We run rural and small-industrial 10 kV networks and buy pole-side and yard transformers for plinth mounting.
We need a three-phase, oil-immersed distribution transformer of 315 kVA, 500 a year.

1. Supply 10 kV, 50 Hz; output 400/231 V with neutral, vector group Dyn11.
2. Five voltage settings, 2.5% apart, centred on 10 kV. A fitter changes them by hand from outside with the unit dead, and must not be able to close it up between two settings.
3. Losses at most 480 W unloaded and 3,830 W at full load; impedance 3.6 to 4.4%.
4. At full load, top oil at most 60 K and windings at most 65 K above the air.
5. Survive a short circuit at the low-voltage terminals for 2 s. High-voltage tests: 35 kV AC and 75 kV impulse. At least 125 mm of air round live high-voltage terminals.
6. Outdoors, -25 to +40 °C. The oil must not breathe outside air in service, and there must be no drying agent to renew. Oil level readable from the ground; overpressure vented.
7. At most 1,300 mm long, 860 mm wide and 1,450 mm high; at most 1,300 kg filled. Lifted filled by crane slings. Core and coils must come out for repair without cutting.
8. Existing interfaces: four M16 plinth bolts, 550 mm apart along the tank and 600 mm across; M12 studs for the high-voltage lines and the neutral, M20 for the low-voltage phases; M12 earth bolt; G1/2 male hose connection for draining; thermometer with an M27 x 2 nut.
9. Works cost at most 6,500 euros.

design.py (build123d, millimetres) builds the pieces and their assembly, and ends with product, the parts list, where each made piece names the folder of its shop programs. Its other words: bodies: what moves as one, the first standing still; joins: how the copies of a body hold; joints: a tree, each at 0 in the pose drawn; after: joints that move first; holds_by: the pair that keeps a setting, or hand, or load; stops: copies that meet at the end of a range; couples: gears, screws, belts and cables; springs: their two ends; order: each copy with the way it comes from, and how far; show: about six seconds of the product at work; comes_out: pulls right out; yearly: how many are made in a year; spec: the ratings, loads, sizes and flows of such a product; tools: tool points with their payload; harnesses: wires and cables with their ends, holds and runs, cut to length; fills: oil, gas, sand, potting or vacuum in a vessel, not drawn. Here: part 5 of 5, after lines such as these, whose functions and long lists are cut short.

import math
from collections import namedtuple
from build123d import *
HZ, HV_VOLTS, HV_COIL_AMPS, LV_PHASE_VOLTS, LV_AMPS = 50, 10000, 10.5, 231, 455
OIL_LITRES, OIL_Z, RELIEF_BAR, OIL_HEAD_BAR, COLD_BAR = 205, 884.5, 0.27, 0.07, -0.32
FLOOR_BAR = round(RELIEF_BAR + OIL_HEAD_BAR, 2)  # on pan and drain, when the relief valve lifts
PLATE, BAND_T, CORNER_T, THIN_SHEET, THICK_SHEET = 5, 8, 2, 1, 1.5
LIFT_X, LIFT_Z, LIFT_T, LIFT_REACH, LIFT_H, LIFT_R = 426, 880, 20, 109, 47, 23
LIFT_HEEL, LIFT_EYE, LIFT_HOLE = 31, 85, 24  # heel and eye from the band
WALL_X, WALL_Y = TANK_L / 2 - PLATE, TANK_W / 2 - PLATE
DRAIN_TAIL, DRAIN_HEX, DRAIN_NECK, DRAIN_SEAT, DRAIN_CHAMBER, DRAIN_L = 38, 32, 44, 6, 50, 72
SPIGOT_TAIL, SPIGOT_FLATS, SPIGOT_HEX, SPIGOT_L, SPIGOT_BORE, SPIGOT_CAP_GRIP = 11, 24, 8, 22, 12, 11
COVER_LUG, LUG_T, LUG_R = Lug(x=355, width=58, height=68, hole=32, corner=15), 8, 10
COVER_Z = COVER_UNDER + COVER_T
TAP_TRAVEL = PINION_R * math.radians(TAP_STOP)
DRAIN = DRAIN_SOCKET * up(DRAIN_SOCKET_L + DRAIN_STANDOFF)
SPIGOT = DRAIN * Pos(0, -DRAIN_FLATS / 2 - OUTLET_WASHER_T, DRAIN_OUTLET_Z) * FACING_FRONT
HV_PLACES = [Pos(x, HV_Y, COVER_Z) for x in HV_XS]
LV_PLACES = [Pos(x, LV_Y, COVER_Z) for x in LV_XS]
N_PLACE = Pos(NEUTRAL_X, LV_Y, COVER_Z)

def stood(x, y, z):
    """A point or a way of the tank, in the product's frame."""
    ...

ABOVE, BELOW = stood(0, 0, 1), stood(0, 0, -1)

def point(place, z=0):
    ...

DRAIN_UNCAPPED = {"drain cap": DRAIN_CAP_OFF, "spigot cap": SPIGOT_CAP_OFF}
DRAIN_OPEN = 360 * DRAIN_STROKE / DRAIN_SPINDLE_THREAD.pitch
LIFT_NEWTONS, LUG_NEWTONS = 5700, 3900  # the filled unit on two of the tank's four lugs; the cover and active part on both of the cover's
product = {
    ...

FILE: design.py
    "spec": {
        "grams": 1170000,
        # The volts and the impulse level are the high-voltage side's, the amps and kiloamps the low-voltage side's
        "volts": HV_VOLTS, "amps": LV_AMPS, "hz": HZ, "ka": 11.4, "bil_kv": 75, "cooling": "ONAN",
        "ip": "IP00",  # the tank is sealed, but the terminals stand bare
        "watts_lost": 4310,
        "work": [{"drive": "tap", "by": "hand", "out": "tap slider", "travel": 2 * TAP_TRAVEL, "newtons": 40}],
        "loads": [
            {"in": "Pan-1", "bar": FLOOR_BAR}, {"in": "Pan-1", "bar": COLD_BAR},
            {"on": "Lifting lug-1", "newtons": LIFT_NEWTONS, "way": ABOVE,
             "at": stood(LIFT_X, -WALL_Y - BAND_T - LIFT_EYE, LIFT_Z + (LIFT_H + LIFT_HOLE) / 2)},
            {"on": "Cover lug-2", "newtons": LUG_NEWTONS, "way": ABOVE,
             "at": stood(COVER_LUG.x, 0, COVER_Z + COVER_LUG.height - (COVER_LUG.width - COVER_LUG.hole) / 2)},
        ],
        "flows": [{"of": "oil", "bar": FLOOR_BAR, "in": point(DRAIN, 3 - DRAIN_TAIL), "out": point(SPIGOT, SPIGOT_L - 3),
                   "open": {**DRAIN_UNCAPPED, "drain": DRAIN_OPEN}, "shut": {**DRAIN_UNCAPPED, "drain": 0}, "bore": 8}],
        "mates": [
            ["HV insulator-2", "bushing 24/250", point(HV_PLACES[1]), ABOVE],
            ["Cover-1", "tank hole 24/250", point(HV_PLACES[1]), ABOVE],
            ["LV insulator-2", "bushing 1/630", point(LV_PLACES[1]), ABOVE],
            ["Cover-1", "tank hole 1/630", point(LV_PLACES[1]), ABOVE],
            ["Neutral insulator-1", "bushing 1/250", point(N_PLACE), ABOVE],
            ["Cover-1", "tank hole 1/250", point(N_PLACE), ABOVE],
            ["HV stem-2", "stud M12"],
            ["Neutral stem-1", "stud M12"],
            ["Earth bolt-1", "stud M12"],
            ["Drain spigot-1", "G1/2"],
        ],
        "swap": {"pull": ABOVE, "grip": "Lifting lug-1", "live": False, "tools": True},
    },
}
